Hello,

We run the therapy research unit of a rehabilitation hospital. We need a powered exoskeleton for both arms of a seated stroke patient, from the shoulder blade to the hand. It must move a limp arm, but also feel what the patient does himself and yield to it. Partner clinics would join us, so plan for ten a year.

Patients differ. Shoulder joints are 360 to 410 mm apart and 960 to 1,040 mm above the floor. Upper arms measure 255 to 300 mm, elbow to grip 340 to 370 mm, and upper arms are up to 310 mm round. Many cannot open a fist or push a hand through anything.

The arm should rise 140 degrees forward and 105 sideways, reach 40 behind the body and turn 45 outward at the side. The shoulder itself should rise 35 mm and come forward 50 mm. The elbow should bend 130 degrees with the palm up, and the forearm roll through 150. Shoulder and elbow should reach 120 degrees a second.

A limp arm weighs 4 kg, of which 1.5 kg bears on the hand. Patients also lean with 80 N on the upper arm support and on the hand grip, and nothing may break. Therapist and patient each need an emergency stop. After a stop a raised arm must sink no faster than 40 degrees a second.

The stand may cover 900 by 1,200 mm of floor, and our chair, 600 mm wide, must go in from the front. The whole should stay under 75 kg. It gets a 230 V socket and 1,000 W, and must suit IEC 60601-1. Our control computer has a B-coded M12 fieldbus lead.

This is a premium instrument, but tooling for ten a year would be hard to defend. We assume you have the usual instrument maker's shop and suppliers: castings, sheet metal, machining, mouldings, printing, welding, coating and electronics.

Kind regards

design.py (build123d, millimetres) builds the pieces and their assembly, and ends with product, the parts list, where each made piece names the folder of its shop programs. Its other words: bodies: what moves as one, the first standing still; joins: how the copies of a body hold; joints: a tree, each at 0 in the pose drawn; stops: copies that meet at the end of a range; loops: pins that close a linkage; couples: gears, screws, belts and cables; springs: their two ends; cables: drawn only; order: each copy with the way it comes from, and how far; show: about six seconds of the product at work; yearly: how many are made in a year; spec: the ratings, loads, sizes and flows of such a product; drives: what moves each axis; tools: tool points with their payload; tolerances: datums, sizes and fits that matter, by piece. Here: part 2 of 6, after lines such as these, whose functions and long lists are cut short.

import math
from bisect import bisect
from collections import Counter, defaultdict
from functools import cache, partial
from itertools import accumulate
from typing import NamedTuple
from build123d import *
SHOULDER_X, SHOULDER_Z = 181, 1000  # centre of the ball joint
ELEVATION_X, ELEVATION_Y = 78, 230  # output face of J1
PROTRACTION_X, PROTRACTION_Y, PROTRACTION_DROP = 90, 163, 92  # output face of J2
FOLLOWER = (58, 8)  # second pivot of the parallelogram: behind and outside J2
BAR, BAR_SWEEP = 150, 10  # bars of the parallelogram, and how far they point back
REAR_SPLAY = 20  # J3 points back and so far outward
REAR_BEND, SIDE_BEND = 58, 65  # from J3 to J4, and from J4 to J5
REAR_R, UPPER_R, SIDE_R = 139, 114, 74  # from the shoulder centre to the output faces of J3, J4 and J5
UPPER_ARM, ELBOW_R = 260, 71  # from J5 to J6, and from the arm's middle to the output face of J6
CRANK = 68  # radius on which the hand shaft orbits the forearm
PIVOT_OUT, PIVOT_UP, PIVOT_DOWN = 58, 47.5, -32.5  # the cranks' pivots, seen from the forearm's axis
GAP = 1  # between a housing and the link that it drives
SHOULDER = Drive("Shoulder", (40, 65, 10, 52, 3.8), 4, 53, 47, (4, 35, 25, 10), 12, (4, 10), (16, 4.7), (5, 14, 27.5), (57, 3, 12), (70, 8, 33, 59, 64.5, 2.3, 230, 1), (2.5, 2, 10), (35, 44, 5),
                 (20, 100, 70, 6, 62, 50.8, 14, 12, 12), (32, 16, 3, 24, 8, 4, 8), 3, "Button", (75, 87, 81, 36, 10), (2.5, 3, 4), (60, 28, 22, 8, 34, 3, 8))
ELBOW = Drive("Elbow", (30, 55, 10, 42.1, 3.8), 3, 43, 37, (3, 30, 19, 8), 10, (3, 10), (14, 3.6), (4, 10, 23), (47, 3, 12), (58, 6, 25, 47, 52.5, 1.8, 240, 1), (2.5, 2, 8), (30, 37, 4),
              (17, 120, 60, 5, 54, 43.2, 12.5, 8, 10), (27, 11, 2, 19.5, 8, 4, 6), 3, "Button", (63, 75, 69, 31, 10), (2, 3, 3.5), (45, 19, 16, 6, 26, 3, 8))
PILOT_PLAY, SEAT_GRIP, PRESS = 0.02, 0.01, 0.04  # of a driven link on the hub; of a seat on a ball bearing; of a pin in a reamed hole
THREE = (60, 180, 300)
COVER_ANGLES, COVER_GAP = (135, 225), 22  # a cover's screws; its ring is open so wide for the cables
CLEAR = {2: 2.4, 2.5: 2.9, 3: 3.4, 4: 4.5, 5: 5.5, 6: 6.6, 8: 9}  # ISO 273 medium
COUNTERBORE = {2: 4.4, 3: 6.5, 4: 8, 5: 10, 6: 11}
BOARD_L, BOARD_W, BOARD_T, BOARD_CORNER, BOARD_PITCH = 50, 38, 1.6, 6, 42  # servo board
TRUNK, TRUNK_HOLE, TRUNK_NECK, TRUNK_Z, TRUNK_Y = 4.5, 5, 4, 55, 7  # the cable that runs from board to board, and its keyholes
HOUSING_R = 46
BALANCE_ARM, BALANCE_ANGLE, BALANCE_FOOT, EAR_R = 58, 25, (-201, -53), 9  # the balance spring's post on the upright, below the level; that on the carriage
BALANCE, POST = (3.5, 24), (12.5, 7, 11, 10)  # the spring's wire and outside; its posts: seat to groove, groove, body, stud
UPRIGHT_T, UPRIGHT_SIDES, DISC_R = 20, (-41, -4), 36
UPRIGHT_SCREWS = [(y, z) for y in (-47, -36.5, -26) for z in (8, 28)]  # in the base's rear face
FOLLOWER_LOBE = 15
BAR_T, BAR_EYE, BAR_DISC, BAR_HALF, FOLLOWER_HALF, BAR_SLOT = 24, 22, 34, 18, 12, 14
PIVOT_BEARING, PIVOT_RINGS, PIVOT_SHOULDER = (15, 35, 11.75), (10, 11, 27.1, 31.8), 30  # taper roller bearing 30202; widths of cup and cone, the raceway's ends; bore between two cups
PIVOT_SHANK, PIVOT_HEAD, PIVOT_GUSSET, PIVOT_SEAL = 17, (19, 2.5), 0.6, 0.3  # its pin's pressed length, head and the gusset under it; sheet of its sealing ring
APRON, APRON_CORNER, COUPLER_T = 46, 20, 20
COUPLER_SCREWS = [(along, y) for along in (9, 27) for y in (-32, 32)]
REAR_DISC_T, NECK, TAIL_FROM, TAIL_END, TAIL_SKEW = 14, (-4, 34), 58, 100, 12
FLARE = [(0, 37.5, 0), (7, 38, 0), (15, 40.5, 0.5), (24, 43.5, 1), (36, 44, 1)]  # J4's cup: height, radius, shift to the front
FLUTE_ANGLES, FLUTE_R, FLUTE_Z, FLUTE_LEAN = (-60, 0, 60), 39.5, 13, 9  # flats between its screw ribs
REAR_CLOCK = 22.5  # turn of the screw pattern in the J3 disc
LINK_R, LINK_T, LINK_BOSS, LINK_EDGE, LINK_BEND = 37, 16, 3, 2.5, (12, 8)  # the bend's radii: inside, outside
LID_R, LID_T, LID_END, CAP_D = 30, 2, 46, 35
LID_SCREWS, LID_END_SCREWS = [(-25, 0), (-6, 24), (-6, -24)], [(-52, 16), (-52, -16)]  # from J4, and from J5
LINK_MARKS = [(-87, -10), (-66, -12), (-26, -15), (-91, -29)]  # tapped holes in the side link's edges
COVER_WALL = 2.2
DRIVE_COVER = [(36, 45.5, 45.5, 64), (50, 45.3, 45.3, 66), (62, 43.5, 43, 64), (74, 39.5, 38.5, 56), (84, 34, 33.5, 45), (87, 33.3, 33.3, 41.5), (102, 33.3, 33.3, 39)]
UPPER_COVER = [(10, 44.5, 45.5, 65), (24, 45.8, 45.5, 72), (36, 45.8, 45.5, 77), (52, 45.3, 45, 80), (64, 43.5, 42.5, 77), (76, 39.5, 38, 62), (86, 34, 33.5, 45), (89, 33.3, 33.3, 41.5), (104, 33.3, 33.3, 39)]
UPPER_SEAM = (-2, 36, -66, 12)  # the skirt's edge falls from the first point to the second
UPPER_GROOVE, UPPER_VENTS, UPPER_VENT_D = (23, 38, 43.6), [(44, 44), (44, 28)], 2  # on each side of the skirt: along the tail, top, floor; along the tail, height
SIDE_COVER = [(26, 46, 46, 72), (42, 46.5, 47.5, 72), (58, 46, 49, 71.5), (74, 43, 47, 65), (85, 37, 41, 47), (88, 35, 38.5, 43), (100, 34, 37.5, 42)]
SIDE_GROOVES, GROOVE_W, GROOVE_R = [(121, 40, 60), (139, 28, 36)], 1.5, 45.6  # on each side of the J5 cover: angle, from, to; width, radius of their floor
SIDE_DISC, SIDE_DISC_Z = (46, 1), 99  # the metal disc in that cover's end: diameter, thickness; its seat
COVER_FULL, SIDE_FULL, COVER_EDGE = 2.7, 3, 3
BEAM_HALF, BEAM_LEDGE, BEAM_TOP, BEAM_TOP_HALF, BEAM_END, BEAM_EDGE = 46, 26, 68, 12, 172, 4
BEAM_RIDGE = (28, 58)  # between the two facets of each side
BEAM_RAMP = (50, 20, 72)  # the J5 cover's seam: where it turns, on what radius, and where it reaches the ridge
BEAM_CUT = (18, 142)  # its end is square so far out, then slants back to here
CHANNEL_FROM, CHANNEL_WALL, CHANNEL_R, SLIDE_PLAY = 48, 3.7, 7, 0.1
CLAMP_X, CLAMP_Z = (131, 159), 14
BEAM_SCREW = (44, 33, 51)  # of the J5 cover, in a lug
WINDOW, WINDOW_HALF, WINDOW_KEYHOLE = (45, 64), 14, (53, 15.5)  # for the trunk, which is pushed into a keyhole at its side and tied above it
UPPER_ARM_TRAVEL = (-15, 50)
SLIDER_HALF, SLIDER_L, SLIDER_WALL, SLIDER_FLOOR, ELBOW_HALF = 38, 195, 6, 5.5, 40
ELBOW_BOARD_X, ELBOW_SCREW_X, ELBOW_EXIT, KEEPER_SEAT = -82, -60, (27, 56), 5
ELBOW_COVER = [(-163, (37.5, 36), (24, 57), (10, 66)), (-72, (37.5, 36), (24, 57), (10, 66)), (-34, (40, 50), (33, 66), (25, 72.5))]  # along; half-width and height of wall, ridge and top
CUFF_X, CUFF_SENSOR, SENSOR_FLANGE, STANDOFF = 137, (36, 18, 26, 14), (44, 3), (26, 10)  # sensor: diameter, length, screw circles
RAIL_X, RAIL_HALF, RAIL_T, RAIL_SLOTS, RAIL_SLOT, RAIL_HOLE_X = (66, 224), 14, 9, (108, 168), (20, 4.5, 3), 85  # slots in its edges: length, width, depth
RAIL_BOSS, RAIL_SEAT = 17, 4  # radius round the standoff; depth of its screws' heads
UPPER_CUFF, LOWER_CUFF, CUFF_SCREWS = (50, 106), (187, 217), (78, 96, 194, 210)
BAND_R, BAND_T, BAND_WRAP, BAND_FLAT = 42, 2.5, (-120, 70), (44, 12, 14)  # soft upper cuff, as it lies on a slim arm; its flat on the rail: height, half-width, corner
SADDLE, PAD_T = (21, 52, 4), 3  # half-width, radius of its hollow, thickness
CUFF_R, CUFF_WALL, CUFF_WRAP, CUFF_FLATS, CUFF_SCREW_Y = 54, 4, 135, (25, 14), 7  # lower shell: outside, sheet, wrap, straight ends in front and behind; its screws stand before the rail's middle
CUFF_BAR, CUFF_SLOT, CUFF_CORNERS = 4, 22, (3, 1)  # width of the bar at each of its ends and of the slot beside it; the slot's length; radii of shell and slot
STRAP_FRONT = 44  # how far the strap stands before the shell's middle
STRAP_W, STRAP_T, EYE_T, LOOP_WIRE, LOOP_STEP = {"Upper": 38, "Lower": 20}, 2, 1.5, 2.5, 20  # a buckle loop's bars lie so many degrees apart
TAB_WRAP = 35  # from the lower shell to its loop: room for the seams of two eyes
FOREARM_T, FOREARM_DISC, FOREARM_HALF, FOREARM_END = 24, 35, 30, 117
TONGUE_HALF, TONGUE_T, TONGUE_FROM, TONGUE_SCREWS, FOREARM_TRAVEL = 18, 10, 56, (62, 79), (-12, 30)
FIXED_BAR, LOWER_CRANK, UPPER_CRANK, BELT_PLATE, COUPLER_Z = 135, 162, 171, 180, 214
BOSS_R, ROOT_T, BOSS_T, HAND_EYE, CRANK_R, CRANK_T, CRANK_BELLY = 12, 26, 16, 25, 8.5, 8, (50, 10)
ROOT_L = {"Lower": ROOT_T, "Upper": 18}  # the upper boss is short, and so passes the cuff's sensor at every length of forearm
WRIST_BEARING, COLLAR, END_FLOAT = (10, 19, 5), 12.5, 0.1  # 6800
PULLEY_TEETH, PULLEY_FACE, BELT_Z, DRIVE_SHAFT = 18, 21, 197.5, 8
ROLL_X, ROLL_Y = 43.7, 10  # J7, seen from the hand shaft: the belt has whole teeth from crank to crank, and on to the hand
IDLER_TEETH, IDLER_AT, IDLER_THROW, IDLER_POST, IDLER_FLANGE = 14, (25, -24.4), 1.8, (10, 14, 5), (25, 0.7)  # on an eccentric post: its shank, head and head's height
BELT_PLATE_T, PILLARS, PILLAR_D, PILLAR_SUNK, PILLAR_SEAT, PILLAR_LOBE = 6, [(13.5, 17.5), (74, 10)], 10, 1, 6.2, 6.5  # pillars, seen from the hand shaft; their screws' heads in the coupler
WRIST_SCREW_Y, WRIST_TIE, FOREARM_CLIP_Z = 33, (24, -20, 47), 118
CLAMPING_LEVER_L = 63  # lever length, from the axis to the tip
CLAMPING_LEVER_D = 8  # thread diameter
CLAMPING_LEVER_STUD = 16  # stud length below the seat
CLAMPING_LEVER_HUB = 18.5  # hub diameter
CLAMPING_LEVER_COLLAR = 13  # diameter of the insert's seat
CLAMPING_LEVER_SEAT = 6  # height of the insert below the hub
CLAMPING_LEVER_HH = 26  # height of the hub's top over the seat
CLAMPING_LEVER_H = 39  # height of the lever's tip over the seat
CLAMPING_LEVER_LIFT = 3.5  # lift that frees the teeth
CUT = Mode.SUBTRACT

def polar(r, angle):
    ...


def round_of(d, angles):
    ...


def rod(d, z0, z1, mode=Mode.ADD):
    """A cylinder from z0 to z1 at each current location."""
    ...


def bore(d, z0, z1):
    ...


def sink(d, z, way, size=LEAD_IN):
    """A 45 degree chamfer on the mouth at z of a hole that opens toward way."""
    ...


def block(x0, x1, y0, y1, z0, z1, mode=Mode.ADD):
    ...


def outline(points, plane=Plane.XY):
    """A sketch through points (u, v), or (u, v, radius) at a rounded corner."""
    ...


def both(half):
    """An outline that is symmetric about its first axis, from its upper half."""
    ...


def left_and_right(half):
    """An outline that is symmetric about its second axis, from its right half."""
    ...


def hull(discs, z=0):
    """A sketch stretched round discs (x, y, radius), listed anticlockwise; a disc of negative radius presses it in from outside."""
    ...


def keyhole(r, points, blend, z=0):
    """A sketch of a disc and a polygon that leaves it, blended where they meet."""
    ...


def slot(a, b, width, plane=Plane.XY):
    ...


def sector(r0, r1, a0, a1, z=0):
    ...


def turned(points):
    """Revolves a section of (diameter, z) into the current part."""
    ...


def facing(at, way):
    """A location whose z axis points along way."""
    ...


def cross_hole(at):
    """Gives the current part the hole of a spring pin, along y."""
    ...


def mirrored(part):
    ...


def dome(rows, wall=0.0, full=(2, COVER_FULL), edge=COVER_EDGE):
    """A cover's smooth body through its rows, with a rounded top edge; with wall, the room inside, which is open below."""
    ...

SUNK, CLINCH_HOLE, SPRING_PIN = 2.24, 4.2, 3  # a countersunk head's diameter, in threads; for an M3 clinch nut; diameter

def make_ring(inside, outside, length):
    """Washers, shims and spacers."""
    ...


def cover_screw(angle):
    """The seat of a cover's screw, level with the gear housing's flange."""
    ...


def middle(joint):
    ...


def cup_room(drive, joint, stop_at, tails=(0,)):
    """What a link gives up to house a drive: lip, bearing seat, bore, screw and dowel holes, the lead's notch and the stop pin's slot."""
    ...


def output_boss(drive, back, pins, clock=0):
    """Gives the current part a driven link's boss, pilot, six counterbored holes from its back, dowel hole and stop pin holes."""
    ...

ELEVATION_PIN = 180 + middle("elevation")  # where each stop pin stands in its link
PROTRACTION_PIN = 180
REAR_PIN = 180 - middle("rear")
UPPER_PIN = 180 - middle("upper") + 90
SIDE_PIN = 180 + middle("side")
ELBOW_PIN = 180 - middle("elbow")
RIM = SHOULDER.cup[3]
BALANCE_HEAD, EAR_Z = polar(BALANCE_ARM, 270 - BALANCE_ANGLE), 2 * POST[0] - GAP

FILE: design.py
@cache
def make_clamping_lever_insert():
    low = Align.CENTER, Align.CENTER, Align.MIN
    with BuildPart() as insert:
        Cylinder(CLAMPING_LEVER_COLLAR / 2, CLAMPING_LEVER_SEAT, align=low)
        chamfer(insert.edges().group_by(Axis.Z)[0], 0.5)
        Cylinder(0.31 * CLAMPING_LEVER_HUB, CLAMPING_LEVER_SEAT + 0.3 * CLAMPING_LEVER_HH, align=low)  # toothed part, inside the hub
        with Locations((0, 0, CLAMPING_LEVER_SEAT)):
            Cylinder(0.12 * CLAMPING_LEVER_HUB, 0.95 * CLAMPING_LEVER_HH - CLAMPING_LEVER_SEAT, align=low)  # screw that holds the lever
        with Locations((0, 0, 0.88 * CLAMPING_LEVER_HH)):
            Cylinder(0.23 * CLAMPING_LEVER_HUB, 0.1 * CLAMPING_LEVER_HH, align=low)
        with Locations((0, 0, 0.98 * CLAMPING_LEVER_HH)):
            Box(0.5 * CLAMPING_LEVER_HUB, 0.07 * CLAMPING_LEVER_HUB, 0.1 * CLAMPING_LEVER_HH, mode=Mode.SUBTRACT)  # screwdriver slot
        with Locations((0, 0, -CLAMPING_LEVER_STUD)):
            Cone(0.4 * CLAMPING_LEVER_D, CLAMPING_LEVER_D / 2, 0.1 * CLAMPING_LEVER_D, align=low)
        with Locations((0, 0, 0.1 * CLAMPING_LEVER_D - CLAMPING_LEVER_STUD)):
            Cylinder(CLAMPING_LEVER_D / 2, CLAMPING_LEVER_STUD - 0.1 * CLAMPING_LEVER_D, align=low)
    return insert.part


@cache
def make_clamping_lever_lever():
    low = Align.CENTER, Align.CENTER, Align.MIN
    with BuildPart() as lever:
        # the arm: ovals from the hub up to the tip
        for x, z, w, h in [(0, 0.7 * CLAMPING_LEVER_HH, 0.62, 0.5), (0.3 * CLAMPING_LEVER_L, 0.86 * CLAMPING_LEVER_HH, 0.54, 0.42), (0.65 * CLAMPING_LEVER_L, CLAMPING_LEVER_H - 0.42 * CLAMPING_LEVER_HUB, 0.64, 0.44), (CLAMPING_LEVER_L, CLAMPING_LEVER_H - 0.2 * CLAMPING_LEVER_HUB, 0.68, 0.4)]:
            with BuildSketch(Plane((x, 0, z), x_dir=(0, 1, 0), z_dir=(1, 0, 0))):
                Ellipse(w * CLAMPING_LEVER_HUB / 2, h * CLAMPING_LEVER_HUB / 2)
        loft()
        fillet(lever.edges().group_by(Axis.X)[-1], 0.1 * CLAMPING_LEVER_HUB)
        with Locations((0, 0, CLAMPING_LEVER_SEAT)):
            Cone(CLAMPING_LEVER_HUB / 2, 0.44 * CLAMPING_LEVER_HUB, CLAMPING_LEVER_HH - CLAMPING_LEVER_SEAT, align=low)
        fillet(lever.edges().filter_by(GeomType.CIRCLE).group_by(Axis.Z)[-1], 0.08 * CLAMPING_LEVER_HUB)
        with Locations((0, 0, CLAMPING_LEVER_SEAT)):
            Cylinder(0.31 * CLAMPING_LEVER_HUB + 0.1, 0.3 * CLAMPING_LEVER_HH + 0.3, align=low, mode=Mode.SUBTRACT)
        Cylinder(0.12 * CLAMPING_LEVER_HUB + 0.1, CLAMPING_LEVER_HH, align=low, mode=Mode.SUBTRACT)
        with Locations((0, 0, 0.88 * CLAMPING_LEVER_HH - CLAMPING_LEVER_LIFT - 2.5)):  # room for the lift, the pressed spring and the screw's head
            Cylinder(0.23 * CLAMPING_LEVER_HUB + 0.15, CLAMPING_LEVER_HH, align=low, mode=Mode.SUBTRACT)
    return lever.part


@cache
def make_spring_post():
    """A grooved anchor for a spring's loop, on an M8 stud."""
    reach, groove, body, stud = POST
    low, high = reach - BALANCE[0] / 2 - 0.2, reach + BALANCE[0] / 2 + 0.2
    with BuildPart() as post:
        turned([(0, -stud), (6.4, -stud), (8, 0.8 - stud), (8, 0), (body, 0), (body, low), (groove, low), (groove, high), (body, high), (body, high + 2), (0, high + 2)])
        with BuildSketch(Plane.XY.offset(high + 2)):
            RegularPolygon(2, 6, major_radius=False)
        extrude(amount=-4, mode=CUT)
    return post.part


@cache
def make_balance_spring():
    """z runs from one post's axis to the other's."""
    (wire, outside), length = BALANCE, math.dist(BALANCE_HEAD, BALANCE_FOOT)
    inside = outside - 2 * wire
    coil = inside - POST[1] / 2
    with BuildPart() as spring:
        rod(outside, coil, length - coil)
        bore(inside, 0, length)
        with Locations(*(Location((0, 0, z), (90, 0, 0)) for z in (coil - inside / 2, length - coil + inside / 2))):
            Torus((outside - wire) / 2, wire / 2)
        for z in (coil, length - coil - wire):  # the bends into the loops
            block(-outside / 2 + 1, outside / 2 - 1, -wire / 2 - 0.2, wire / 2 + 0.2, z, z + wire + 0.2 * (z == coil))
    return spring.part


BASE_REAR = ELEVATION_Y - GAP - UPRIGHT_T - PROTRACTION_Y
BASE_SHIFT = PROTRACTION_X - ELEVATION_X


@cache
def make_upright(side=1):
    """From the output of J1 down to the girdle base."""
    if side < 0:
        return mirrored(make_upright())
    inner, outer = UPRIGHT_SIDES
    with BuildPart() as upright:
        with BuildSketch(Plane.XY.offset(-GAP)):
            add(outline([(-PROTRACTION_DROP - RIM, inner, 4), (-PROTRACTION_DROP - RIM, outer, 4), (-52, outer, 20), (-16, DISC_R, 30), (DISC_R, DISC_R, DISC_R - 1), (DISC_R, -25, 30),
                         (BALANCE_HEAD[0], BALANCE_HEAD[1] - 12, EAR_R), (-62, inner, 30)]))
        extrude(amount=-UPRIGHT_T)
        output_boss(SHOULDER, -GAP - UPRIGHT_T, [ELEVATION_PIN])
        with Locations(*((-PROTRACTION_DROP - z, y + BASE_SHIFT) for y, z in UPRIGHT_SCREWS)):
            bore(CLEAR[6], -GAP - UPRIGHT_T, -GAP)
        with Locations(BALANCE_HEAD):
            bore(8, -GAP - UPRIGHT_T, -GAP)
    return upright.part


def pivot_seat(way):
    """Gives the current part, which lies along way from z = 0, the hole of a pivot pin and the room for its head."""
    bore(PIVOT_BEARING[0], 0, way * PIVOT_SHANK)
    bore(PIVOT_HEAD[0] + 1, way * PIVOT_SHANK, way * RIM)
    sink(PIVOT_BEARING[0], way * PIVOT_SHANK, way, PIVOT_GUSSET + 0.2)


@cache
def make_pivot_pin():
    """Pressed in from its head's side; an M8 screw draws the cones of a bar's bearings against the shims between them."""
    d, (head, thick), end = PIVOT_BEARING[0], PIVOT_HEAD, 2 * GAP + BAR_T - 0.5
    with BuildPart() as pin:
        turned([(0, -PIVOT_SHANK - thick), (head - 1, -PIVOT_SHANK - thick), (head, 0.5 - PIVOT_SHANK - thick), (head, -PIVOT_SHANK), (d + PRESS + 2 * PIVOT_GUSSET, -PIVOT_SHANK),
                (d + PRESS, PIVOT_GUSSET - PIVOT_SHANK), (d + PRESS, 0), (d - 0.01, 0), (d - 0.01, end - 0.5), (d - 1, end), (0, end)])
        bore(8, end - 16, end)
    return pin.part


@cache
def make_taper_ring(outer):
    """z = 0 is the cup's back; the rollers and their cage are one cone on the inner ring."""
    (d, od, total), (cup, cone, small, large) = PIVOT_BEARING, PIVOT_RINGS
    race = lambda z: (small - 0.08 + (large - small) * z / cup, z)
    with BuildPart() as ring:
        turned([(small, 0), (od - 1.2, 0), (od, 0.6), (od, cup), (large, cup)] if outer else
               [(d, total - cone), (20, total - cone), (20, 2), race(2), race(cup - 0.5), (25, cup - 0.5), (25, total), (d + 1.2, total), (d, total - 0.6)])
    return ring.part


@cache
def make_pivot_seal():
    """Clamped against a cone's back, at z = 0; its rim runs on the cup and keeps the grease in."""
    (d, od, total), t = PIVOT_BEARING, PIVOT_SEAL
    rim = PIVOT_RINGS[0] - total + 0.02
    with BuildPart() as seal:
        turned([(d + 0.1, 0), (od - 2 - 2 * t, 0), (od - 2 - 2 * t, rim), (od - 2, rim), (od - 2, t), (d + 0.1, t)])
    return seal.part


@cache
def make_girdle_base(side=1):
    """Houses J2, and carries the following bar's pivot."""
    if side < 0:
        return mirrored(make_girdle_base())
    x, y = FOLLOWER
    inner = UPRIGHT_SIDES[0] - BASE_SHIFT
    with BuildPart() as base:
        extrude(outline([(-HOUSING_R, HOUSING_R, HOUSING_R - 1), (-HOUSING_R, -HOUSING_R + 10, 30), (BASE_REAR - 28, inner, 8), (BASE_REAR, inner, 2), (BASE_REAR, y - FOLLOWER_LOBE, 7), (x + FOLLOWER_LOBE, y - FOLLOWER_LOBE, 12),
                         (x + FOLLOWER_LOBE, y + FOLLOWER_LOBE + 4, 14), (16, HOUSING_R, 40)]), RIM)
        add(cup_room(SHOULDER, "protraction", 90 - BAR_SWEEP + PROTRACTION_PIN, (90,)), mode=CUT)
        with Locations(FOLLOWER):
            pivot_seat(1)
        with Locations(*(facing((BASE_REAR, y, z), (1, 0, 0)) for y, z in UPRIGHT_SCREWS)):
            bore(6, -15, 0)
    return base.part


def bearing_eye(size, z0, z1, ways=(1, -1)):
    """Gives the current part a bore with a bearing seat that goes in upward from z0, one downward from z1, or both."""
    _, od, width = size
    bore(od - 2.4, z0, z1)
    for way in ways:
        z = z0 if way > 0 else z1
        bore(od - SEAT_GRIP, z, z + way * width)
        sink(od - SEAT_GRIP, z, -way, 0.3)


@cache
def make_bearing_spacer(size, eye):
    """Between the inner rings of an eye's two bearings."""
    return make_ring(size[0] + 0.1, 1.25 * size[0], eye - 2 * size[2])


# Each pivot has two taper roller bearings back to back, whose loads act 19 apart. A patient who leans on the
# outstretched arm puts 111 N m on the far pivots: 6 kN on a bearing of 14.6 kN, if one eye takes it all
CUP_SEAT = PIVOT_BEARING[2] + PIVOT_SEAL - GAP  # depth from a bar's face
PIVOT_SHIMS = round(BAR_T - 2 * (CUP_SEAT - PIVOT_BEARING[2] + PIVOT_RINGS[1]), 1)


def pivot_eye(z0, z1):
    """Gives the current bar the seats of two cups, on both sides of a shoulder."""
    bore(PIVOT_SHOULDER, z0, z1)
    for z, way in ((z0, 1), (z1, -1)):
        bore(PIVOT_BEARING[1] - SEAT_GRIP, z, z + way * CUP_SEAT)
        sink(PIVOT_BEARING[1] - SEAT_GRIP, z, -way, 0.3)


def bar_outline(root, half, z=0):
    """A sketch of a girdle bar, from the disc at its root to its eye."""
    with BuildSketch(Plane.XY.offset(z)) as sketch:
        Circle(root)
        with Locations((BAR, 0)):
            Circle(BAR_EYE)
        Rectangle(BAR, 2 * half, align=(Align.MIN, Align.CENTER))
        fillet([v for v in sketch.vertices() if abs(v.Y) > 1], 8)
        add(slot((root + 16, 0), (BAR - BAR_EYE - 14, 0), BAR_SLOT), mode=CUT)
    return sketch.sketch


@cache
def make_driven_bar():
    """On the output of J2."""
    low = -GAP - BAR_T
    with BuildPart() as bar:
        extrude(bar_outline(BAR_DISC, BAR_HALF, low), BAR_T)
        output_boss(SHOULDER, low, [PROTRACTION_PIN])
        with Locations((BAR, 0)):
            pivot_eye(low, -GAP)
    return bar.part


@cache
def make_following_bar():
    """Keeps the coupler parallel to the base."""
    with BuildPart() as bar:
        extrude(bar_outline(BAR_EYE, FOLLOWER_HALF), BAR_T)
        with Locations((0, 0), (BAR, 0)):
            pivot_eye(0, BAR_T)
    return bar.part


def coupler_pivots():
    """The bars' far pivots: along J3 from its output face, and outward."""
    along, across = Vector(*polar(1, 90 - REAR_SPLAY)), Vector(*polar(1, -REAR_SPLAY))
    first = Vector(PROTRACTION_X - SHOULDER_X, PROTRACTION_Y) + polar(BAR, BAR_SWEEP)
    return [(p.dot(along) - REAR_R, p.dot(across)) for p in (first, first + FOLLOWER[::-1])]


@cache
def make_girdle_coupler(side=1):
    """The plate under J3 that joins the far ends of the bars."""
    if side < 0:
        return mirrored(make_girdle_coupler())
    first, second = coupler_pivots()
    with BuildPart() as coupler:
        extrude(hull([(4, HOUSING_R - 4, 4), (4, 4 - HOUSING_R, 4), (RIM, 6 - HOUSING_R, 6), (*second, 19), (RIM, HOUSING_R - 8, 8)], -COUPLER_T), COUPLER_T)
        with Locations(first, second):
            pivot_seat(-1)
        with Locations(*COUPLER_SCREWS):
            bore(CLEAR[6], -COUPLER_T, 0)
            bore(COUNTERBORE[6], -6.5, 0)
    return coupler.part


@cache
def make_rear_housing():
    """Houses J3, and stands on the coupler."""
    with BuildPart() as housing:
        extrude(outline(both([(HOUSING_R, HOUSING_R, APRON_CORNER), (-APRON, HOUSING_R)])), RIM)
        chamfer(housing.edges().group_by(Axis.Z)[0].filter_by(lambda e: e.center().X > 1 - APRON), 6)
        add(cup_room(SHOULDER, "rear", 180, (90, 270)), mode=CUT)
        with Locations(*(facing((-APRON, y, along), (-1, 0, 0)) for along, y in COUPLER_SCREWS)):
            bore(6, -16, 0)
    return housing.part


# ================================================================ ball joint
REAR_IN_LINK = Pos(0, 0, -UPPER_R) * Rot(0, -REAR_BEND, 0) * Pos(0, 0, REAR_R)  # J3, seen from J4
UPPER_IN_LINK = Pos(0, 0, -SIDE_R) * Rot(0, -SIDE_BEND, 0) * Pos(0, 0, UPPER_R)  # J4, seen from J5
SKEW = Rot(0, 0, -TAIL_SKEW)
TAIL_CLIP = Plane(origin=(-70, NECK[1], 6), x_dir=(-1, 0, 0), z_dir=(0, 1, 0)).location
LINK_CLIP = Plane(origin=(LINK_MARKS[2][0], LINK_R, LINK_MARKS[2][1]), x_dir=(0, 0, 1), z_dir=(0, 1, 0)).location
LINK_BACK = -GAP - LINK_BOSS - LINK_T
LID_SEATS = [*(UPPER_IN_LINK * Pos(x, y, -GAP - LINK_T) for x, y in LID_SCREWS), *(Pos(x, y, LINK_BACK) for x, y in LID_END_SCREWS)]


def teardrop(z, r, shift, grow):
    """A section of J4's cup, which runs out into the neck."""
    r, sides = r + grow, ((NECK[1] + grow, 1), (NECK[0] - grow, -1))
    ways = [180 - math.degrees(math.atan2(y, TAIL_FROM + shift) + way * math.acos(r / math.hypot(TAIL_FROM + shift, y))) for y, way in sides]
    outer, inner = (Vector(shift, 0) + polar(r, a) for a in ways)
    with BuildSketch(Plane.XY.offset(z)) as sketch:
        with BuildLine():
            ThreePointArc(inner, (r + shift, 0), outer)
            Polyline(outer, (-TAIL_FROM, sides[0][0]), (-TAIL_END, sides[0][0]), (-TAIL_END, sides[1][0]), (-TAIL_FROM, sides[1][0]), inner)
        make_face()
        for (y, _), blend in zip(sides, (40, 14)):
            fillet(sketch.vertices().sort_by_distance((-TAIL_FROM, y, 0))[0], blend)
    return sketch.sketch


@cache
def flare(grow=0.0):
    """The flaring cup of J4 with its tail."""
    with BuildPart() as cup:
        loft([teardrop(*row, grow) for row in FLARE], ruled=True)
    return cup.part


@cache
def make_rear_link(side=1):
    """From the output of J3 up to J4, which it houses."""
    if side < 0:
        return mirrored(make_rear_link())
    rear = Plane(REAR_IN_LINK)
    with BuildPart() as link:
        add(flare())
        split(bisect_by=rear.offset(-GAP), keep=Keep.BOTTOM)
        for angle in FLUTE_ANGLES:
            with Locations(SKEW * Rot(0, 0, angle) * Pos(FLUTE_R, 0, FLUTE_Z) * Rot(0, FLUTE_LEAN, 0)):
                block(0, 10, -30, 30, -8, 30, CUT)
        extrude(keyhole(DISC_R, [(0, NECK[1]), (70, NECK[1]), (70, NECK[0]), (0, NECK[0])], 10, -GAP).moved(REAR_IN_LINK), -REAR_DISC_T)
        with Locations(REAR_IN_LINK):
            output_boss(SHOULDER, -GAP - REAR_DISC_T, [REAR_PIN], REAR_CLOCK)
        add(cup_room(SHOULDER, "upper", UPPER_PIN + middle("upper"), (180 - TAIL_SKEW,)), mode=CUT)
        extrude(outline(both([(-47, 12, 6), (-62, 12, 6)]), Plane.XY.offset(RIM)).moved(SKEW), -24, mode=CUT)
        with Locations(TAIL_CLIP):
            bore(3, -9, 0)
    return link.part


def bent_strip(inner, outer, radii, half, ends):
    """A strip that follows the side link's bend, between two heights over its inner faces; ends: how far it runs past J4 and J5."""
    upper = Plane(UPPER_IN_LINK)

    def line(height, radius):
        far = upper.from_local_coords((-ends[0], 0, height - GAP - LINK_T))
        z = LINK_BACK + height
        return [(far.X, far.Z), (far.X + (z - far.Z) / math.tan(math.radians(SIDE_BEND)), z, radius), (ends[1], z)]

    with BuildPart() as strip:
        extrude(outline([*line(inner, radii[0]), *line(outer, radii[1])[::-1]], Plane.XZ), half, both=True)
    return strip.part


def round_end(at, r):
    """Rounds off the current part where it runs past the axis of at, toward -x."""
    with BuildSketch(Plane(at), mode=Mode.PRIVATE) as corners:
        Rectangle(2 * r, 3 * r, align=(Align.MAX, Align.CENTER))
        Circle(r, mode=CUT)
    extrude(corners.sketch, -30, mode=CUT)


@cache
def make_side_link():
    """From the output of J4 down to the output of J5."""
    upper = Plane(UPPER_IN_LINK)
    with BuildPart() as link:
        add(bent_strip(0, LINK_T, LINK_BEND, LINK_R, (LINK_R + 1, LINK_R + 1)))
        round_end(UPPER_IN_LINK, LINK_R)
        round_end(Rot(0, 0, 180), LINK_R)
        inner = [f for f in link.faces() if f.normal_at().dot(upper.z_dir + (0, 0, 1)) < -1.3]
        chamfer([e for f in inner for e in f.edges() if abs(e.center().Y) > 1 or e.geom_type == GeomType.CIRCLE], LINK_EDGE)
        rod(2 * LINK_R - 4, LINK_BACK + LINK_T, -GAP)
        output_boss(SHOULDER, LINK_BACK, [SIDE_PIN, -SIDE_PIN])
        bore(CAP_D, LINK_BACK, LINK_BACK + 3)
        with Locations(UPPER_IN_LINK):
            rod(SHOULDER.boss, -GAP - 2, -GAP)
            output_boss(SHOULDER, -GAP - LINK_T - 8, [UPPER_PIN, -UPPER_PIN])
        with Locations(*LID_SEATS):
            bore(2, 0, 8)
        with Locations(*(facing((x, way * LINK_R, z), (0, way, 0)) for x, z in LINK_MARKS for way in (1, -1))):
            bore(3, -9, 0)
    return link.part


@cache
def make_link_lid():
    """Hides the screws of J4's hub."""
    with BuildPart() as lid:
        add(bent_strip(-LID_T, 0, (LINK_BEND[0] + 0.5 - LID_T, LINK_BEND[0] + 0.5), LID_R, (LID_R + 1, -LID_END)))
        fillet([e for e in lid.edges().group_by(Axis.X)[-1] if abs(e.center().Y) > 1], 8)
        round_end(UPPER_IN_LINK, LID_R)
        with Locations(*LID_SEATS):
            bore(CLEAR[2], -LID_T, 0)
            bore(COUNTERBORE[2], -LID_T, -1)
    return lid.part


@cache
def make_hub_cap():
    with BuildPart() as cap:
        turned([(0, -1), (CAP_D - 2, -1), (CAP_D - 0.2, 0), (CAP_D - 0.2, 3), (CAP_D - 4, 3), (CAP_D - 4, 1), (0, 1)])
    return cap.part


def cover_fittings():
    """Gives the current cover its ring round the gear housing, which is open toward the tail, and its two screw seats."""
    inside, low, high = SHOULDER.cup[1] + 0.3, RIM + 0.3, SHOULDER.z_brim + 0.5
    gap = math.degrees(math.asin(COVER_GAP / inside))
    extrude(sector(inside / 2 - 1, inside / 2 + 1.55, gap, 360 - gap, low), high - low)
    bore(inside, RIM - 12, SHOULDER.z_hat - 1)
    with Locations(*(cover_screw(a) for a in COVER_ANGLES)):
        bore(CLEAR[2.5], -2.5, 0)
        bore(5, 0, 6)


def trunk_holes(y=TRUNK_Y, z=TRUNK_Z, start=50):
    """Gives the current cover two keyholes that are open to its rim, so that it lifts off the plugged trunk."""
    for way in (1, -1):
        with Locations(facing((start, way * y, z), (1, 0, 0))):
            bore(TRUNK_HOLE, 0, 40)
        block(start, start + 40, way * y - TRUNK_NECK / 2, way * y + TRUNK_NECK / 2, 0, z, CUT)


@cache
def make_drive_cover():
    """Over the motor and board of J1, J2 and J3."""
    with BuildPart() as cover:
        add(dome(DRIVE_COVER))
        add(dome(DRIVE_COVER, COVER_WALL), mode=CUT)
        cover_fittings()
        trunk_holes()
    return cover.part


@cache
def make_upper_cover(side=1):
    """Over J4; its skirt falls along the rear link's tail."""
    if side < 0:
        return mirrored(make_upper_cover())
    x0, z0, x1, z1 = UPPER_SEAM
    with BuildPart() as cover:
        add(dome(UPPER_COVER))
        add(dome([(RIM - 2, *UPPER_COVER[2][1:]), *UPPER_COVER[3:]], COVER_WALL), mode=CUT)
        add(flare(0.3).rotate(Axis.Z, 180 + TAIL_SKEW), mode=CUT)
        extrude(outline([(-60, z0 + 0.2), (-x0, z0 + 0.2), (-x1, z1), (90, z1), (90, 0), (-60, 0)], Plane.XZ), 60, both=True, mode=CUT)
        cover_fittings()
        trunk_holes()
        along, top, floor = UPPER_GROOVE
        for way in (1, -1):
            extrude(slot((along, z1), (along, top), GROOVE_W, Plane.XZ.offset(way * floor)), way * 5, mode=CUT)
            with Locations(*(facing((x, way * floor, z), (0, way, 0)) for x, z in UPPER_VENTS)):
                bore(UPPER_VENT_D, -10, 5)
    return cover.part


# ================================================================ upper arm
BEAM_SECTION = [(BEAM_HALF, BEAM_LEDGE), (*BEAM_RIDGE, 10), (BEAM_TOP_HALF, BEAM_TOP, 14)]
SLIDER_IN = SIDE_R - ELBOW_R  # the slider stands so far inside the beam's face


def beam_screw(way):
    x, y, z = BEAM_SCREW
    return facing((x, way * y, z), (0, way, 0))


def over_ramp(floor, radius, play=0.0):
    """The side view of what lies over a floor and the ramp up to the beam's ridge."""
    knee, _, top = BEAM_RAMP
    x = lambda z: knee + (z - BEAM_LEDGE) * (top - knee) / (BEAM_RIDGE[1] - BEAM_LEDGE) - 1.2 * play
    return outline([(-60, floor + play), (x(floor + play), floor + play, radius), (x(BEAM_RIDGE[1]), BEAM_RIDGE[1], 6), (x(BEAM_RIDGE[1]), 120), (-60, 120)], Plane.XZ)


@cache
def beam_body():
    x, y, z = BEAM_SCREW
    with BuildPart() as beam:
        extrude(slot((0, 0), (BEAM_END + 20, 0), 2 * BEAM_HALF), BEAM_LEDGE)
        fillet(beam.edges().group_by(Axis.Z)[0], BEAM_EDGE)
        extrude(outline(left_and_right(BEAM_SECTION), Plane.YZ), BEAM_END + 1)
        extrude(over_ramp(RIM, 6), y, both=True, mode=CUT)
        for way in (1, -1):
            extrude(over_ramp(BEAM_LEDGE, BEAM_RAMP[1]).moved(Pos(0, way * y)), 20, dir=(0, way, 0), mode=CUT)
        extrude(keyhole(SHOULDER.cup[1] / 2, both([(0, y), (x + 5, y)]), 6, BEAM_LEDGE), RIM - BEAM_LEDGE)
        for way in (1, -1):  # lugs for the cover
            extrude(outline([(x - 4, way * y, 2), (x + 5, way * y, 2), (x + 5, way * (y - 7), 2), (x - 4, way * (y - 7), 2)], Plane.XY.offset(RIM)), z + 4 - RIM)
        extrude(outline([(BEAM_END, -1), (BEAM_END, BEAM_CUT[0], 12), (BEAM_CUT[1], BEAM_TOP + 1), (300, BEAM_TOP + 1), (300, -1)], Plane.XZ), 60, both=True, mode=CUT)
    return beam.part


@cache
def channel_room():
    """The beam's channel, in which the elbow slider and its cover run."""
    half = SLIDER_HALF + SLIDE_PLAY
    section = [(half, -20), (half, BEAM_LEDGE + 7, 12), (BEAM_RIDGE[0] - 0.7 * CHANNEL_WALL, BEAM_RIDGE[1] - 0.7 * CHANNEL_WALL, 9), (BEAM_TOP_HALF - 1, BEAM_TOP - CHANNEL_WALL, 10)]
    with BuildPart() as room:
        extrude(outline(left_and_right(section), Plane.YZ.offset(BEAM_RAMP[2] + 3)), BEAM_END)
        fillet(room.edges().group_by(Axis.X)[0].filter_by(lambda e: e.center().Z > -19), CHANNEL_R)
        extrude(outline(both([(CHANNEL_FROM, half, CHANNEL_R), (BEAM_END + 5, half)])), BEAM_LEDGE - 0.5)
    return room.part

@cache
def make_upper_arm_beam():
    """Houses J5; the elbow slider is clamped in its channel."""
    with BuildPart() as beam:
        add(beam_body())
        add(channel_room(), mode=CUT)
        add(cup_room(SHOULDER, "side", 180), mode=CUT)
        extrude(outline(both([(x, WINDOW_HALF, 6) for x in WINDOW]), Plane.XY.offset(BEAM_LEDGE - 6)), BEAM_TOP, mode=CUT)
        for way in (1, -1):
            with Locations((WINDOW_KEYHOLE[0], way * WINDOW_KEYHOLE[1])):
                bore(TRUNK_HOLE, BEAM_LEDGE - 6, BEAM_TOP)
            with Locations(*(facing((x, way * BEAM_HALF, CLAMP_Z), (0, way, 0)) for x in CLAMP_X)):
                bore(CLEAR[4], -10, 0)
                bore(COUNTERBORE[4], -4.2, 0)
            with Locations(beam_screw(way)):
                bore(3, -7, 0)
    return beam.part


@cache
def make_side_cover():
    """Over J5; it runs out on the beam's facets."""
    with BuildPart() as cover:
        add(dome(SIDE_COVER, 0, (2, SIDE_FULL)))
        add(dome(SIDE_COVER, COVER_WALL, (2, SIDE_FULL)), mode=CUT)
        extrude(over_ramp(BEAM_LEDGE, BEAM_RAMP[1], 0.3), 60, both=True, mode=Mode.INTERSECT)
        cover_fittings()
        with Locations(beam_screw(1), beam_screw(-1)):
            rod(9, 0.1, 7.5)
            bore(CLEAR[3], 0, 4)
            bore(6.2, 4, 20)
        for angle, low, high in SIDE_GROOVES:
            for way in (1, -1):
                extrude(slot((0, low), (0, high), GROOVE_W, Plane.YZ.offset(GROOVE_R)).rotate(Axis.Z, way * angle), 5, mode=CUT)
        bore(SIDE_DISC[0] + 0.6, SIDE_DISC_Z, SIDE_DISC_Z + 2)
    return cover.part


@cache
def make_cover_disc():
    with BuildPart() as disc:
        rod(SIDE_DISC[0], 0, SIDE_DISC[1])
    return disc.part


# The slider's slots are open at its upper end, so that it goes in past the clamp screws; an M2 keeper then closes each
SLOT_END = CLAMP_X[1] - UPPER_ARM - UPPER_ARM_TRAVEL[0]
KEEPERS = [(CLAMP_X[0] - UPPER_ARM - UPPER_ARM_TRAVEL[1] - 3, way * (SLIDER_HALF - SLIDER_WALL / 2)) for way in (1, -1)]


@cache
def make_elbow_slider():
    """A tray that slides in the upper-arm beam, and houses J6 at its end."""
    rim, inside = ELBOW.cup[3], SLIDER_HALF - SLIDER_WALL
    with BuildPart() as slider:
        extrude(keyhole(ELBOW_HALF, both([(0, SLIDER_HALF), (-SLIDER_L, SLIDER_HALF, 7)]), 40), rim)
        extrude(outline(both([(-44, inside, 7), (-SLIDER_L - 1, inside)]), Plane.XY.offset(SLIDER_FLOOR)), rim, mode=CUT)
        block(-SLIDER_L, ELBOW_COVER[0][0], -ELBOW_HALF, ELBOW_HALF, BEAM_LEDGE - 1 + SLIDER_IN, rim, CUT)  # passes under the beam's ledge
        extrude(slot((-SLIDER_L, 0), (-SLIDER_L + 12, 0), 28), rim, mode=CUT)  # for the trunk and the sensor's lead
        add(cup_room(ELBOW, "elbow", 180, (180,)), mode=CUT)
        extrude(slot((-SLIDER_L - 5, CLAMP_Z + SLIDER_IN), (SLOT_END, CLAMP_Z + SLIDER_IN), CLEAR[4], Plane.XZ), 50, both=True, mode=CUT)
        with Locations(*KEEPERS):
            bore(2, 0, rim)
            bore(CLEAR[2], 0, CLAMP_Z + SLIDER_IN)
            bore(COUNTERBORE[2], 0, KEEPER_SEAT)
        with Locations((CUFF_X - UPPER_ARM, 0)):
            with round_of(CUFF_SENSOR[2], THREE):
                bore(CLEAR[3], 0, SLIDER_FLOOR)
        with Locations(*((ELBOW_BOARD_X, way * BOARD_PITCH / 2) for way in (1, -1))):
            bore(3, 0, SLIDER_FLOOR)
        with Locations(*((ELBOW_SCREW_X, way * (SLIDER_HALF - SLIDER_WALL / 2)) for way in (1, -1))):
            bore(3, rim - 10, rim)
    return slider.part


@cache
def make_nut_bar():
    """Squeezes the slider's wall against the beam."""
    with BuildPart() as bar:
        extrude(outline(both([(CLAMP_X[0] - 6, 6, 2), (CLAMP_X[1] + 6, 6, 2)])), 6)
        with Locations(*((x, 0) for x in CLAMP_X)):
            bore(4, 0, 6)
    return bar.part


def elbow_hood(wall):
    low = ELBOW.cup[3] - bool(wall)
    sections = [(x - (wall and k == 0), [(side[0] - wall, low), (side[0] - wall, side[1] - wall / 4, 6), (ridge[0] - 0.8 * wall, ridge[1] - 0.7 * wall, 8 - wall), (top[0] - wall / 3, top[1] - wall, 8 - wall)])
                for k, (x, side, ridge, top) in enumerate(ELBOW_COVER)]
    whole = lambda x, half: outline(left_and_right(half), Plane.YZ.offset(x))
    last = sections[-1][1]
    with BuildPart() as hood:
        loft([*(whole(*s) for s in sections), whole(0, last)], ruled=True)
        revolve(outline([(0, low), *last, (0, last[-1][1])], Plane.YZ).rotate(Axis.Z, 180), Axis.Z, 180)
    return hood.part


@cache
def make_elbow_cover():
    """Over J6 and the slider's tray; its upper end runs into the beam."""
    rim = ELBOW.cup[3]
    with BuildPart() as cover:
        add(elbow_hood(0))
        add(elbow_hood(2), mode=CUT)
        bore(30, rim, 80)
        with Locations(*((ELBOW_SCREW_X, way * (SLIDER_HALF - SLIDER_WALL / 2)) for way in (1, -1))):
            rod(7.4, rim, rim + 4)
            bore(CLEAR[3], rim, rim + 4)
        for way in (1, -1):  # the heads' pockets are open to the side
            extrude(slot((ELBOW_SCREW_X, way * (SLIDER_HALF - SLIDER_WALL / 2)), (ELBOW_SCREW_X, way * ELBOW_HALF), 6, Plane.XY.offset(rim + 4)), 50, mode=CUT)
        trunk_holes(*ELBOW_EXIT, 0)
    return cover.part


@cache
def make_force_sensor(d, length, near, far):
    """A six-axis force and torque sensor with tapped holes in both faces."""
    with BuildPart() as sensor:
        turned([(0, 0), (d - 1, 0), (d, 0.5), (d, 0.55 * length), (d - 2, 0.55 * length), (d - 2, 0.62 * length), (d - 0.6, 0.62 * length), (d - 0.6, length - 0.5), (d - 1.6, length), (0, length)])
        if near != far:
            rod(SENSOR_FLANGE[0], 0, SENSOR_FLANGE[1])
        for circle, angles, z0, z1 in sensor_holes(length, near, far):
            with round_of(circle, angles):
                bore(3, z0, z1)
    return sensor.part


def sensor_holes(length, near, far):
    angles = THREE if near != far else (90, 270)
    return [(near, angles, 0, 6.5), (far, angles, length, length - 6.5)]


RAIL_Z = ELBOW_R - CUFF_SENSOR[1] - STANDOFF[1] - RAIL_T  # the rail's face toward the arm
CUFF_Z = {"Upper": RAIL_Z - BAND_FLAT[0], "Lower": RAIL_Z - CUFF_R}  # middle of each cuff
RAIL_MARKS = [x + way * (RAIL_SLOT[0] / 2 - 3) for x in RAIL_SLOTS for way in (1, -1)]  # small screws in the edges' slots


@cache
def make_cuff_standoff():
    d, length = STANDOFF
    with BuildPart() as standoff:
        turned([(0, 0), (d - 1, 0), (d, 0.5), (d, length - 0.5), (d - 1, length), (0, length)])
        with round_of(CUFF_SENSOR[3], THREE):
            bore(CLEAR[3], 0, length)
    return standoff.part


@cache
def make_cuff_rail():
    with BuildPart() as rail:
        extrude(keyhole(RAIL_BOSS, both([(x - CUFF_X, RAIL_HALF, 4) for x in RAIL_X]), 6).moved(Pos(CUFF_X, 0)), RAIL_T)
        extrude(outline([(RAIL_X[0], 3), (RAIL_X[0] + 7, RAIL_T), (RAIL_X[0], RAIL_T)], Plane.XZ), RAIL_HALF, both=True, mode=CUT)
        length, width, depth = RAIL_SLOT
        for way in (1, -1):
            for x in RAIL_SLOTS:
                extrude(slot((x - length / 2, RAIL_T / 2), (x + length / 2, RAIL_T / 2), width, Plane.XZ.offset(way * RAIL_HALF)), -way * depth, mode=CUT)
            with Locations(*(facing((x, way * RAIL_HALF, RAIL_T / 2), (0, way, 0)) for x in RAIL_MARKS)):
                bore(2, -depth - 7, 0)
            with Locations(facing((RAIL_HOLE_X, way * RAIL_HALF, RAIL_T / 2), (0, way, 0))):
                bore(2.5, -depth, 0)
        with Locations((CUFF_X, 0)):
            with round_of(CUFF_SENSOR[3], THREE):
                bore(CLEAR[3], 0, RAIL_T)
                bore(COUNTERBORE[3], 0, RAIL_SEAT)
        with Locations(*((x, 0) for x in CUFF_SCREWS[:2]), *((x, way * CUFF_SCREW_Y) for x in CUFF_SCREWS[2:] for way in (1, -1))):  # a left and a right shell take a pair each
            bore(4, 0, RAIL_T)
    return rail.part


# A cuff lies round z, with the rail at +x and the patient's back at +y. Each strap runs through a steel loop and back on itself, where
# hook-and-loop holds it; one pull opens it. They are drawn on a slim arm with both layers as one, and let out to one of 350 round,
# which measures 300 at the lower cuff
SADDLE_X = BAND_FLAT[0] - BAND_T - SADDLE[2]
CUFF_ENDS = [Pos(CUFF_R - CUFF_WALL / 2, -CUFF_FLATS[0]), Rot(0, 0, CUFF_WRAP) * Pos(CUFF_R - CUFF_WALL / 2, CUFF_FLATS[1]) * Rot(0, 0, 180)]  # y runs into the shell
CUFF_BARS = [(end * Pos(0, CUFF_BAR / 2)).position for end in CUFF_ENDS]
STRAP_ARC = Edge.make_three_point_arc(CUFF_BARS[1], (0, -STRAP_FRONT), CUFF_BARS[0])  # from bar to bar, before the arm
STRAP_ENDS = [math.degrees(math.atan2(*tuple(bar - STRAP_ARC.arc_center)[1::-1])) % 360 for bar in CUFF_BARS]
LOOP_R = {"Upper": BAND_R - BAND_T / 2, "Lower": STRAP_ARC.radius}
LOOP_ANGLE = {"Upper": BAND_WRAP[1], "Lower": STRAP_ENDS[1] + TAB_WRAP}
LOOP_W = {"Upper": UPPER_CUFF[1] - UPPER_CUFF[0], "Lower": STRAP_W["Lower"]}


def cuff_screws(face, ends, screws, y=0):
    """Gives the current cuff the countersunk holes by which it is screwed to the rail."""
    with Locations(*(facing((face, y, sum(ends) / 2 - x), (-1, 0, 0)) for x in screws)):
        bore(CLEAR[4], -10, 0)
        bore(SUNK * 4, 0, 2)
        sink(CLEAR[4], 0, 1, (SUNK * 4 - CLEAR[4]) / 2)


def band_outline(inward):
    height, half, corner = BAND_FLAT
    return hull([(0, 0, BAND_R - inward), *((height - corner, way * half, corner - inward) for way in (-1, 1))], -LOOP_W["Upper"] / 2)


def sewn_eye(r, angle, width):
    """Gives the current strap an eye round a buckle loop's wire."""
    with Locations(polar(r, angle)):
        rod(LOOP_WIRE + 2 * EYE_T, -width / 2, width / 2)
        bore(LOOP_WIRE + 0.1, -width, width)


def bar_eye(end, width):
    """Gives the current strap an eye that lies tight on the bar at an end of the lower shell."""
    at = Pos(-STRAP_ARC.arc_center) * end * Pos(0, CUFF_BAR / 2, -width / 2)
    corners = [(x * CUFF_WALL / 2, y * CUFF_BAR / 2) for x, y in ((1, 1), (-1, 1), (-1, -1), (1, -1))]
    extrude(hull([(*corner, EYE_T) for corner in corners]).moved(at), width)
    extrude(outline(corners).moved(at), width, mode=CUT)


@cache
def make_upper_cuff():
    """The saddle that clamps the soft band to the rail."""
    half, hollow, _ = SADDLE
    with BuildPart() as saddle:
        extrude(band_outline(BAND_T), LOOP_W["Upper"])
        block(0, BAND_FLAT[0], -half, half, -LOOP_W["Upper"], LOOP_W["Upper"], Mode.INTERSECT)
        with Locations((SADDLE_X - hollow, 0)):
            bore(2 * hollow, -LOOP_W["Upper"], LOOP_W["Upper"])
        cuff_screws(SADDLE_X, UPPER_CUFF, CUFF_SCREWS[:2])
    return saddle.part


@cache
def make_cuff_pad():
    """On the saddle, over its screws."""
    half, hollow, _ = SADDLE
    angle = math.degrees(math.asin(half / hollow))
    with BuildPart() as pad:
        extrude(sector(hollow - PAD_T, hollow, -angle, angle, -LOOP_W["Upper"] / 2), LOOP_W["Upper"])
    return pad.part


@cache
def make_cuff_band():
    width = LOOP_W["Upper"]
    with BuildPart() as band:
        extrude(band_outline(0), width)
        extrude(band_outline(BAND_T), width, mode=CUT)
        extrude(sector(BAND_R / 2, 2 * BAND_R, *BAND_WRAP, -width / 2), width, mode=Mode.INTERSECT)
        sewn_eye(LOOP_R["Upper"], BAND_WRAP[1], width)
        with Locations(*(facing((0, 0, way * (CUFF_SCREWS[1] - CUFF_SCREWS[0])), (1, 0, 0)) for way in (1, 0, -1))):
            bore(CLEAR[4], 0, 2 * BAND_R)
    return band.part


@cache
def make_lower_cuff():
    """An open shell of rolled sheet behind the arm; the strap's eyes go round a bar at each end.

    A leaning patient's 80 N bend it with 55 MPa, the shoulder's rated torque with 115.
    """
    half, window, inside = (LOWER_CUFF[1] - LOWER_CUFF[0]) / 2, CUFF_SLOT / 2, CUFF_R - CUFF_WALL
    with BuildPart() as cuff:
        extrude(sector(inside, CUFF_R, 0, CUFF_WRAP, -half), 2 * half)
        for end, flat in zip(CUFF_ENDS, CUFF_FLATS):
            extrude(outline(both([(0, half, CUFF_CORNERS[0]), (flat, half)]), Plane.YZ).moved(end), CUFF_WALL / 2, both=True)
            extrude(outline(both([(y, window, CUFF_CORNERS[1]) for y in (CUFF_BAR, 2 * CUFF_BAR)]), Plane.YZ).moved(end), CUFF_WALL, both=True, mode=CUT)
        cuff_screws(inside, LOWER_CUFF, CUFF_SCREWS[2:], -CUFF_SCREW_Y)
    return cuff.part


@cache
def make_cuff_lining():
    """In the lower shell, over its screws."""
    half, outside = (LOWER_CUFF[1] - LOWER_CUFF[0]) / 2, CUFF_R - CUFF_WALL
    with BuildPart() as lining:
        extrude(sector(outside - PAD_T, outside, 0, CUFF_WRAP, -half), 2 * half)
        block(outside - PAD_T, outside, -RAIL_HALF, 0, -half, half)
    return lining.part


@cache
def make_buckle_loop(which):
    """A welded loop of round wire; x runs from one bar to the other."""
    gap, width = 2 * polar(LOOP_R[which], LOOP_STEP / 2)[1], LOOP_W[which] + 2 * LOOP_WIRE
    with BuildPart() as loop:
        with BuildSketch(Plane.XZ, mode=Mode.PRIVATE) as path:
            RectangleRounded(gap, width, 0.8 * LOOP_WIRE)
        with BuildSketch():
            with Locations((gap / 2, 0)):
                Circle(LOOP_WIRE / 2)
        sweep(path=path.sketch.wires()[0])
    return loop.part


@cache
def make_strap(which):
    r, first, width = LOOP_R[which], LOOP_ANGLE[which] + LOOP_STEP, STRAP_W[which]
    outer, last = (BAND_R - BAND_T, 375 + BAND_WRAP[0]) if which == "Upper" else (r + STRAP_T / 2, STRAP_ENDS[0])
    with BuildPart() as strap:
        extrude(sector(outer - STRAP_T, outer, first, last, -width / 2), width)
        sewn_eye(r, first, width)
        if which == "Lower":
            bar_eye(CUFF_ENDS[0], width)
    return strap.part


@cache
def make_buckle_tab():
    """Ties the lower cuff's loop to its shell."""
    r, width = LOOP_R["Lower"], STRAP_W["Lower"]
    with BuildPart() as tab:
        extrude(sector(r - STRAP_T / 2, r + STRAP_T / 2, STRAP_ENDS[1], LOOP_ANGLE["Lower"], -width / 2), width)
        bar_eye(CUFF_ENDS[1], width)
        sewn_eye(r, LOOP_ANGLE["Lower"], width)
    return tab.part


# ================================================================ forearm: z runs along it, x outward, y up
# One belt ties both cranks and the hand shaft to J7, so that the linkage has no dead centre. Their axes on the coupler, seen from J7:
EYES = {"lower crank": (PIVOT_OUT - ROLL_X, PIVOT_DOWN - ROLL_Y), "upper crank": (PIVOT_OUT - ROLL_X, PIVOT_UP - ROLL_Y), "hand": (-ROLL_X, -ROLL_Y)}
PIVOTS = {"Lower": PIVOT_DOWN, "Upper": PIVOT_UP}
IDLER = Vector(IDLER_AT) - (ROLL_X, ROLL_Y)
IDLER_WAY = math.degrees(math.atan2(PIVOT_DOWN, PIVOT_OUT))  # its post's screw stands off along the belt
PLATE_SCREWS = [*((x - ROLL_X, y - ROLL_Y) for x, y in PILLARS), tuple(IDLER + polar(IDLER_THROW, IDLER_WAY))[:2]]
PILLAR_L = COUPLER_Z - BELT_PLATE - BELT_PLATE_T
GROOVE = PIVOT_OUT - TONGUE_T / 2 - ELBOW_R  # floor of the forearm beam's groove


@cache
def make_forearm_beam():
    """On the output of J6; the forearm slider is clamped in its groove."""
    low = -GAP - FOREARM_T
    first, last = TONGUE_SCREWS[0] + FOREARM_TRAVEL[0], TONGUE_SCREWS[1] + FOREARM_TRAVEL[1]
    with BuildPart() as beam:
        extrude(keyhole(FOREARM_DISC, both([(0, FOREARM_HALF), (FOREARM_END, FOREARM_HALF, 5)]), 30, low), FOREARM_T)
        fillet(beam.edges().group_by(Axis.Z)[0], 2.5)
        output_boss(ELBOW, low, [ELBOW_PIN, -ELBOW_PIN])
        extrude(outline(both([(TONGUE_FROM + FOREARM_TRAVEL[0] - 6, TONGUE_HALF + 0.05, 6), (FOREARM_END + 1, TONGUE_HALF + 0.05)]), Plane.XY.offset(GROOVE)), FOREARM_T, mode=CUT)
        extrude(slot((first, 0), (last, 0), CLEAR[5], Plane.XY.offset(low)), FOREARM_T, mode=CUT)
        extrude(slot((first, 0), (last, 0), 10.4, Plane.XY.offset(low)), 3, mode=CUT)
    return beam.part


@cache
def make_forearm_slider():
    """The fixed bar of the roll linkage, with the tongue that sets the forearm's length."""
    with BuildPart() as slider:
        with BuildSketch(Plane.XY.offset(FIXED_BAR)) as bar:
            with Locations((0, PIVOT_UP), (0, PIVOT_DOWN)):
                Circle(BOSS_R)
            with Locations((0, (PIVOT_UP + PIVOT_DOWN) / 2)):
                Rectangle(TONGUE_T, PIVOT_UP - PIVOT_DOWN)
            fillet([v for v in bar.vertices() if abs(abs(v.X) - TONGUE_T / 2) < 1e-4], 4)
        extrude(amount=ROOT_T)
        half = [(TONGUE_HALF + 3, FIXED_BAR + 1), (TONGUE_HALF + 3, FIXED_BAR), (TONGUE_HALF, FIXED_BAR, 2), (TONGUE_HALF, TONGUE_FROM, 4)]
        extrude(outline(left_and_right(half), Plane.YZ), TONGUE_T / 2, both=True)
        rear, foot = FIXED_BAR + ROOT_T - ROOT_L["Upper"], PIVOT_UP - BOSS_R - 6
        extrude(outline([(foot - 9, rear - 9), (foot, rear, 6.5), (2 * PIVOT_UP, rear), (2 * PIVOT_UP, rear - 9)], Plane.YZ), BOSS_R, both=True, mode=CUT)
        for which, y in PIVOTS.items():
            with Locations((0, y, FIXED_BAR + ROOT_T)):
                bearing_eye(WRIST_BEARING, -ROOT_L[which], 0)
        with Locations(*(facing((0, 0, z), (1, 0, 0)) for z in TONGUE_SCREWS)):
            bore(5, -TONGUE_T, TONGUE_T)
        with Locations(facing((0, 0, FOREARM_CLIP_Z), (1, 0, 0))):
            bore(3, -TONGUE_T, TONGUE_T)
    return slider.part


@cache
def make_crank():
    with BuildPart() as crank:
        extrude(hull([(0, 0, CRANK_R), (CRANK_BELLY[0], 0, CRANK_BELLY[1]), (CRANK, 0, CRANK_R), (CRANK_BELLY[0], 0, CRANK_BELLY[1])]), CRANK_T)
        with Locations((0, 0), (CRANK, 0)):
            bore(WRIST_BEARING[0], 0, CRANK_T)
        cross_hole((CRANK, 0, CRANK_T / 2))
    return crank.part


# from a crank's far face to the bearings
PIN_REACH = {"Upper root": UPPER_CRANK + CRANK_T - FIXED_BAR - ROOT_T, "Lower root": LOWER_CRANK + CRANK_T - FIXED_BAR - ROOT_T, "Upper tip": BELT_PLATE - UPPER_CRANK, "Lower tip": BELT_PLATE - LOWER_CRANK}
PIN_HOLES = {"Upper tip": [CRANK_T / 2 - PIN_REACH["Upper tip"]], "Lower tip": [CRANK_T / 2 - PIN_REACH["Lower tip"], BELT_Z - BELT_PLATE]}
TIP_L = COUPLER_Z + BOSS_T + END_FLOAT - BELT_PLATE
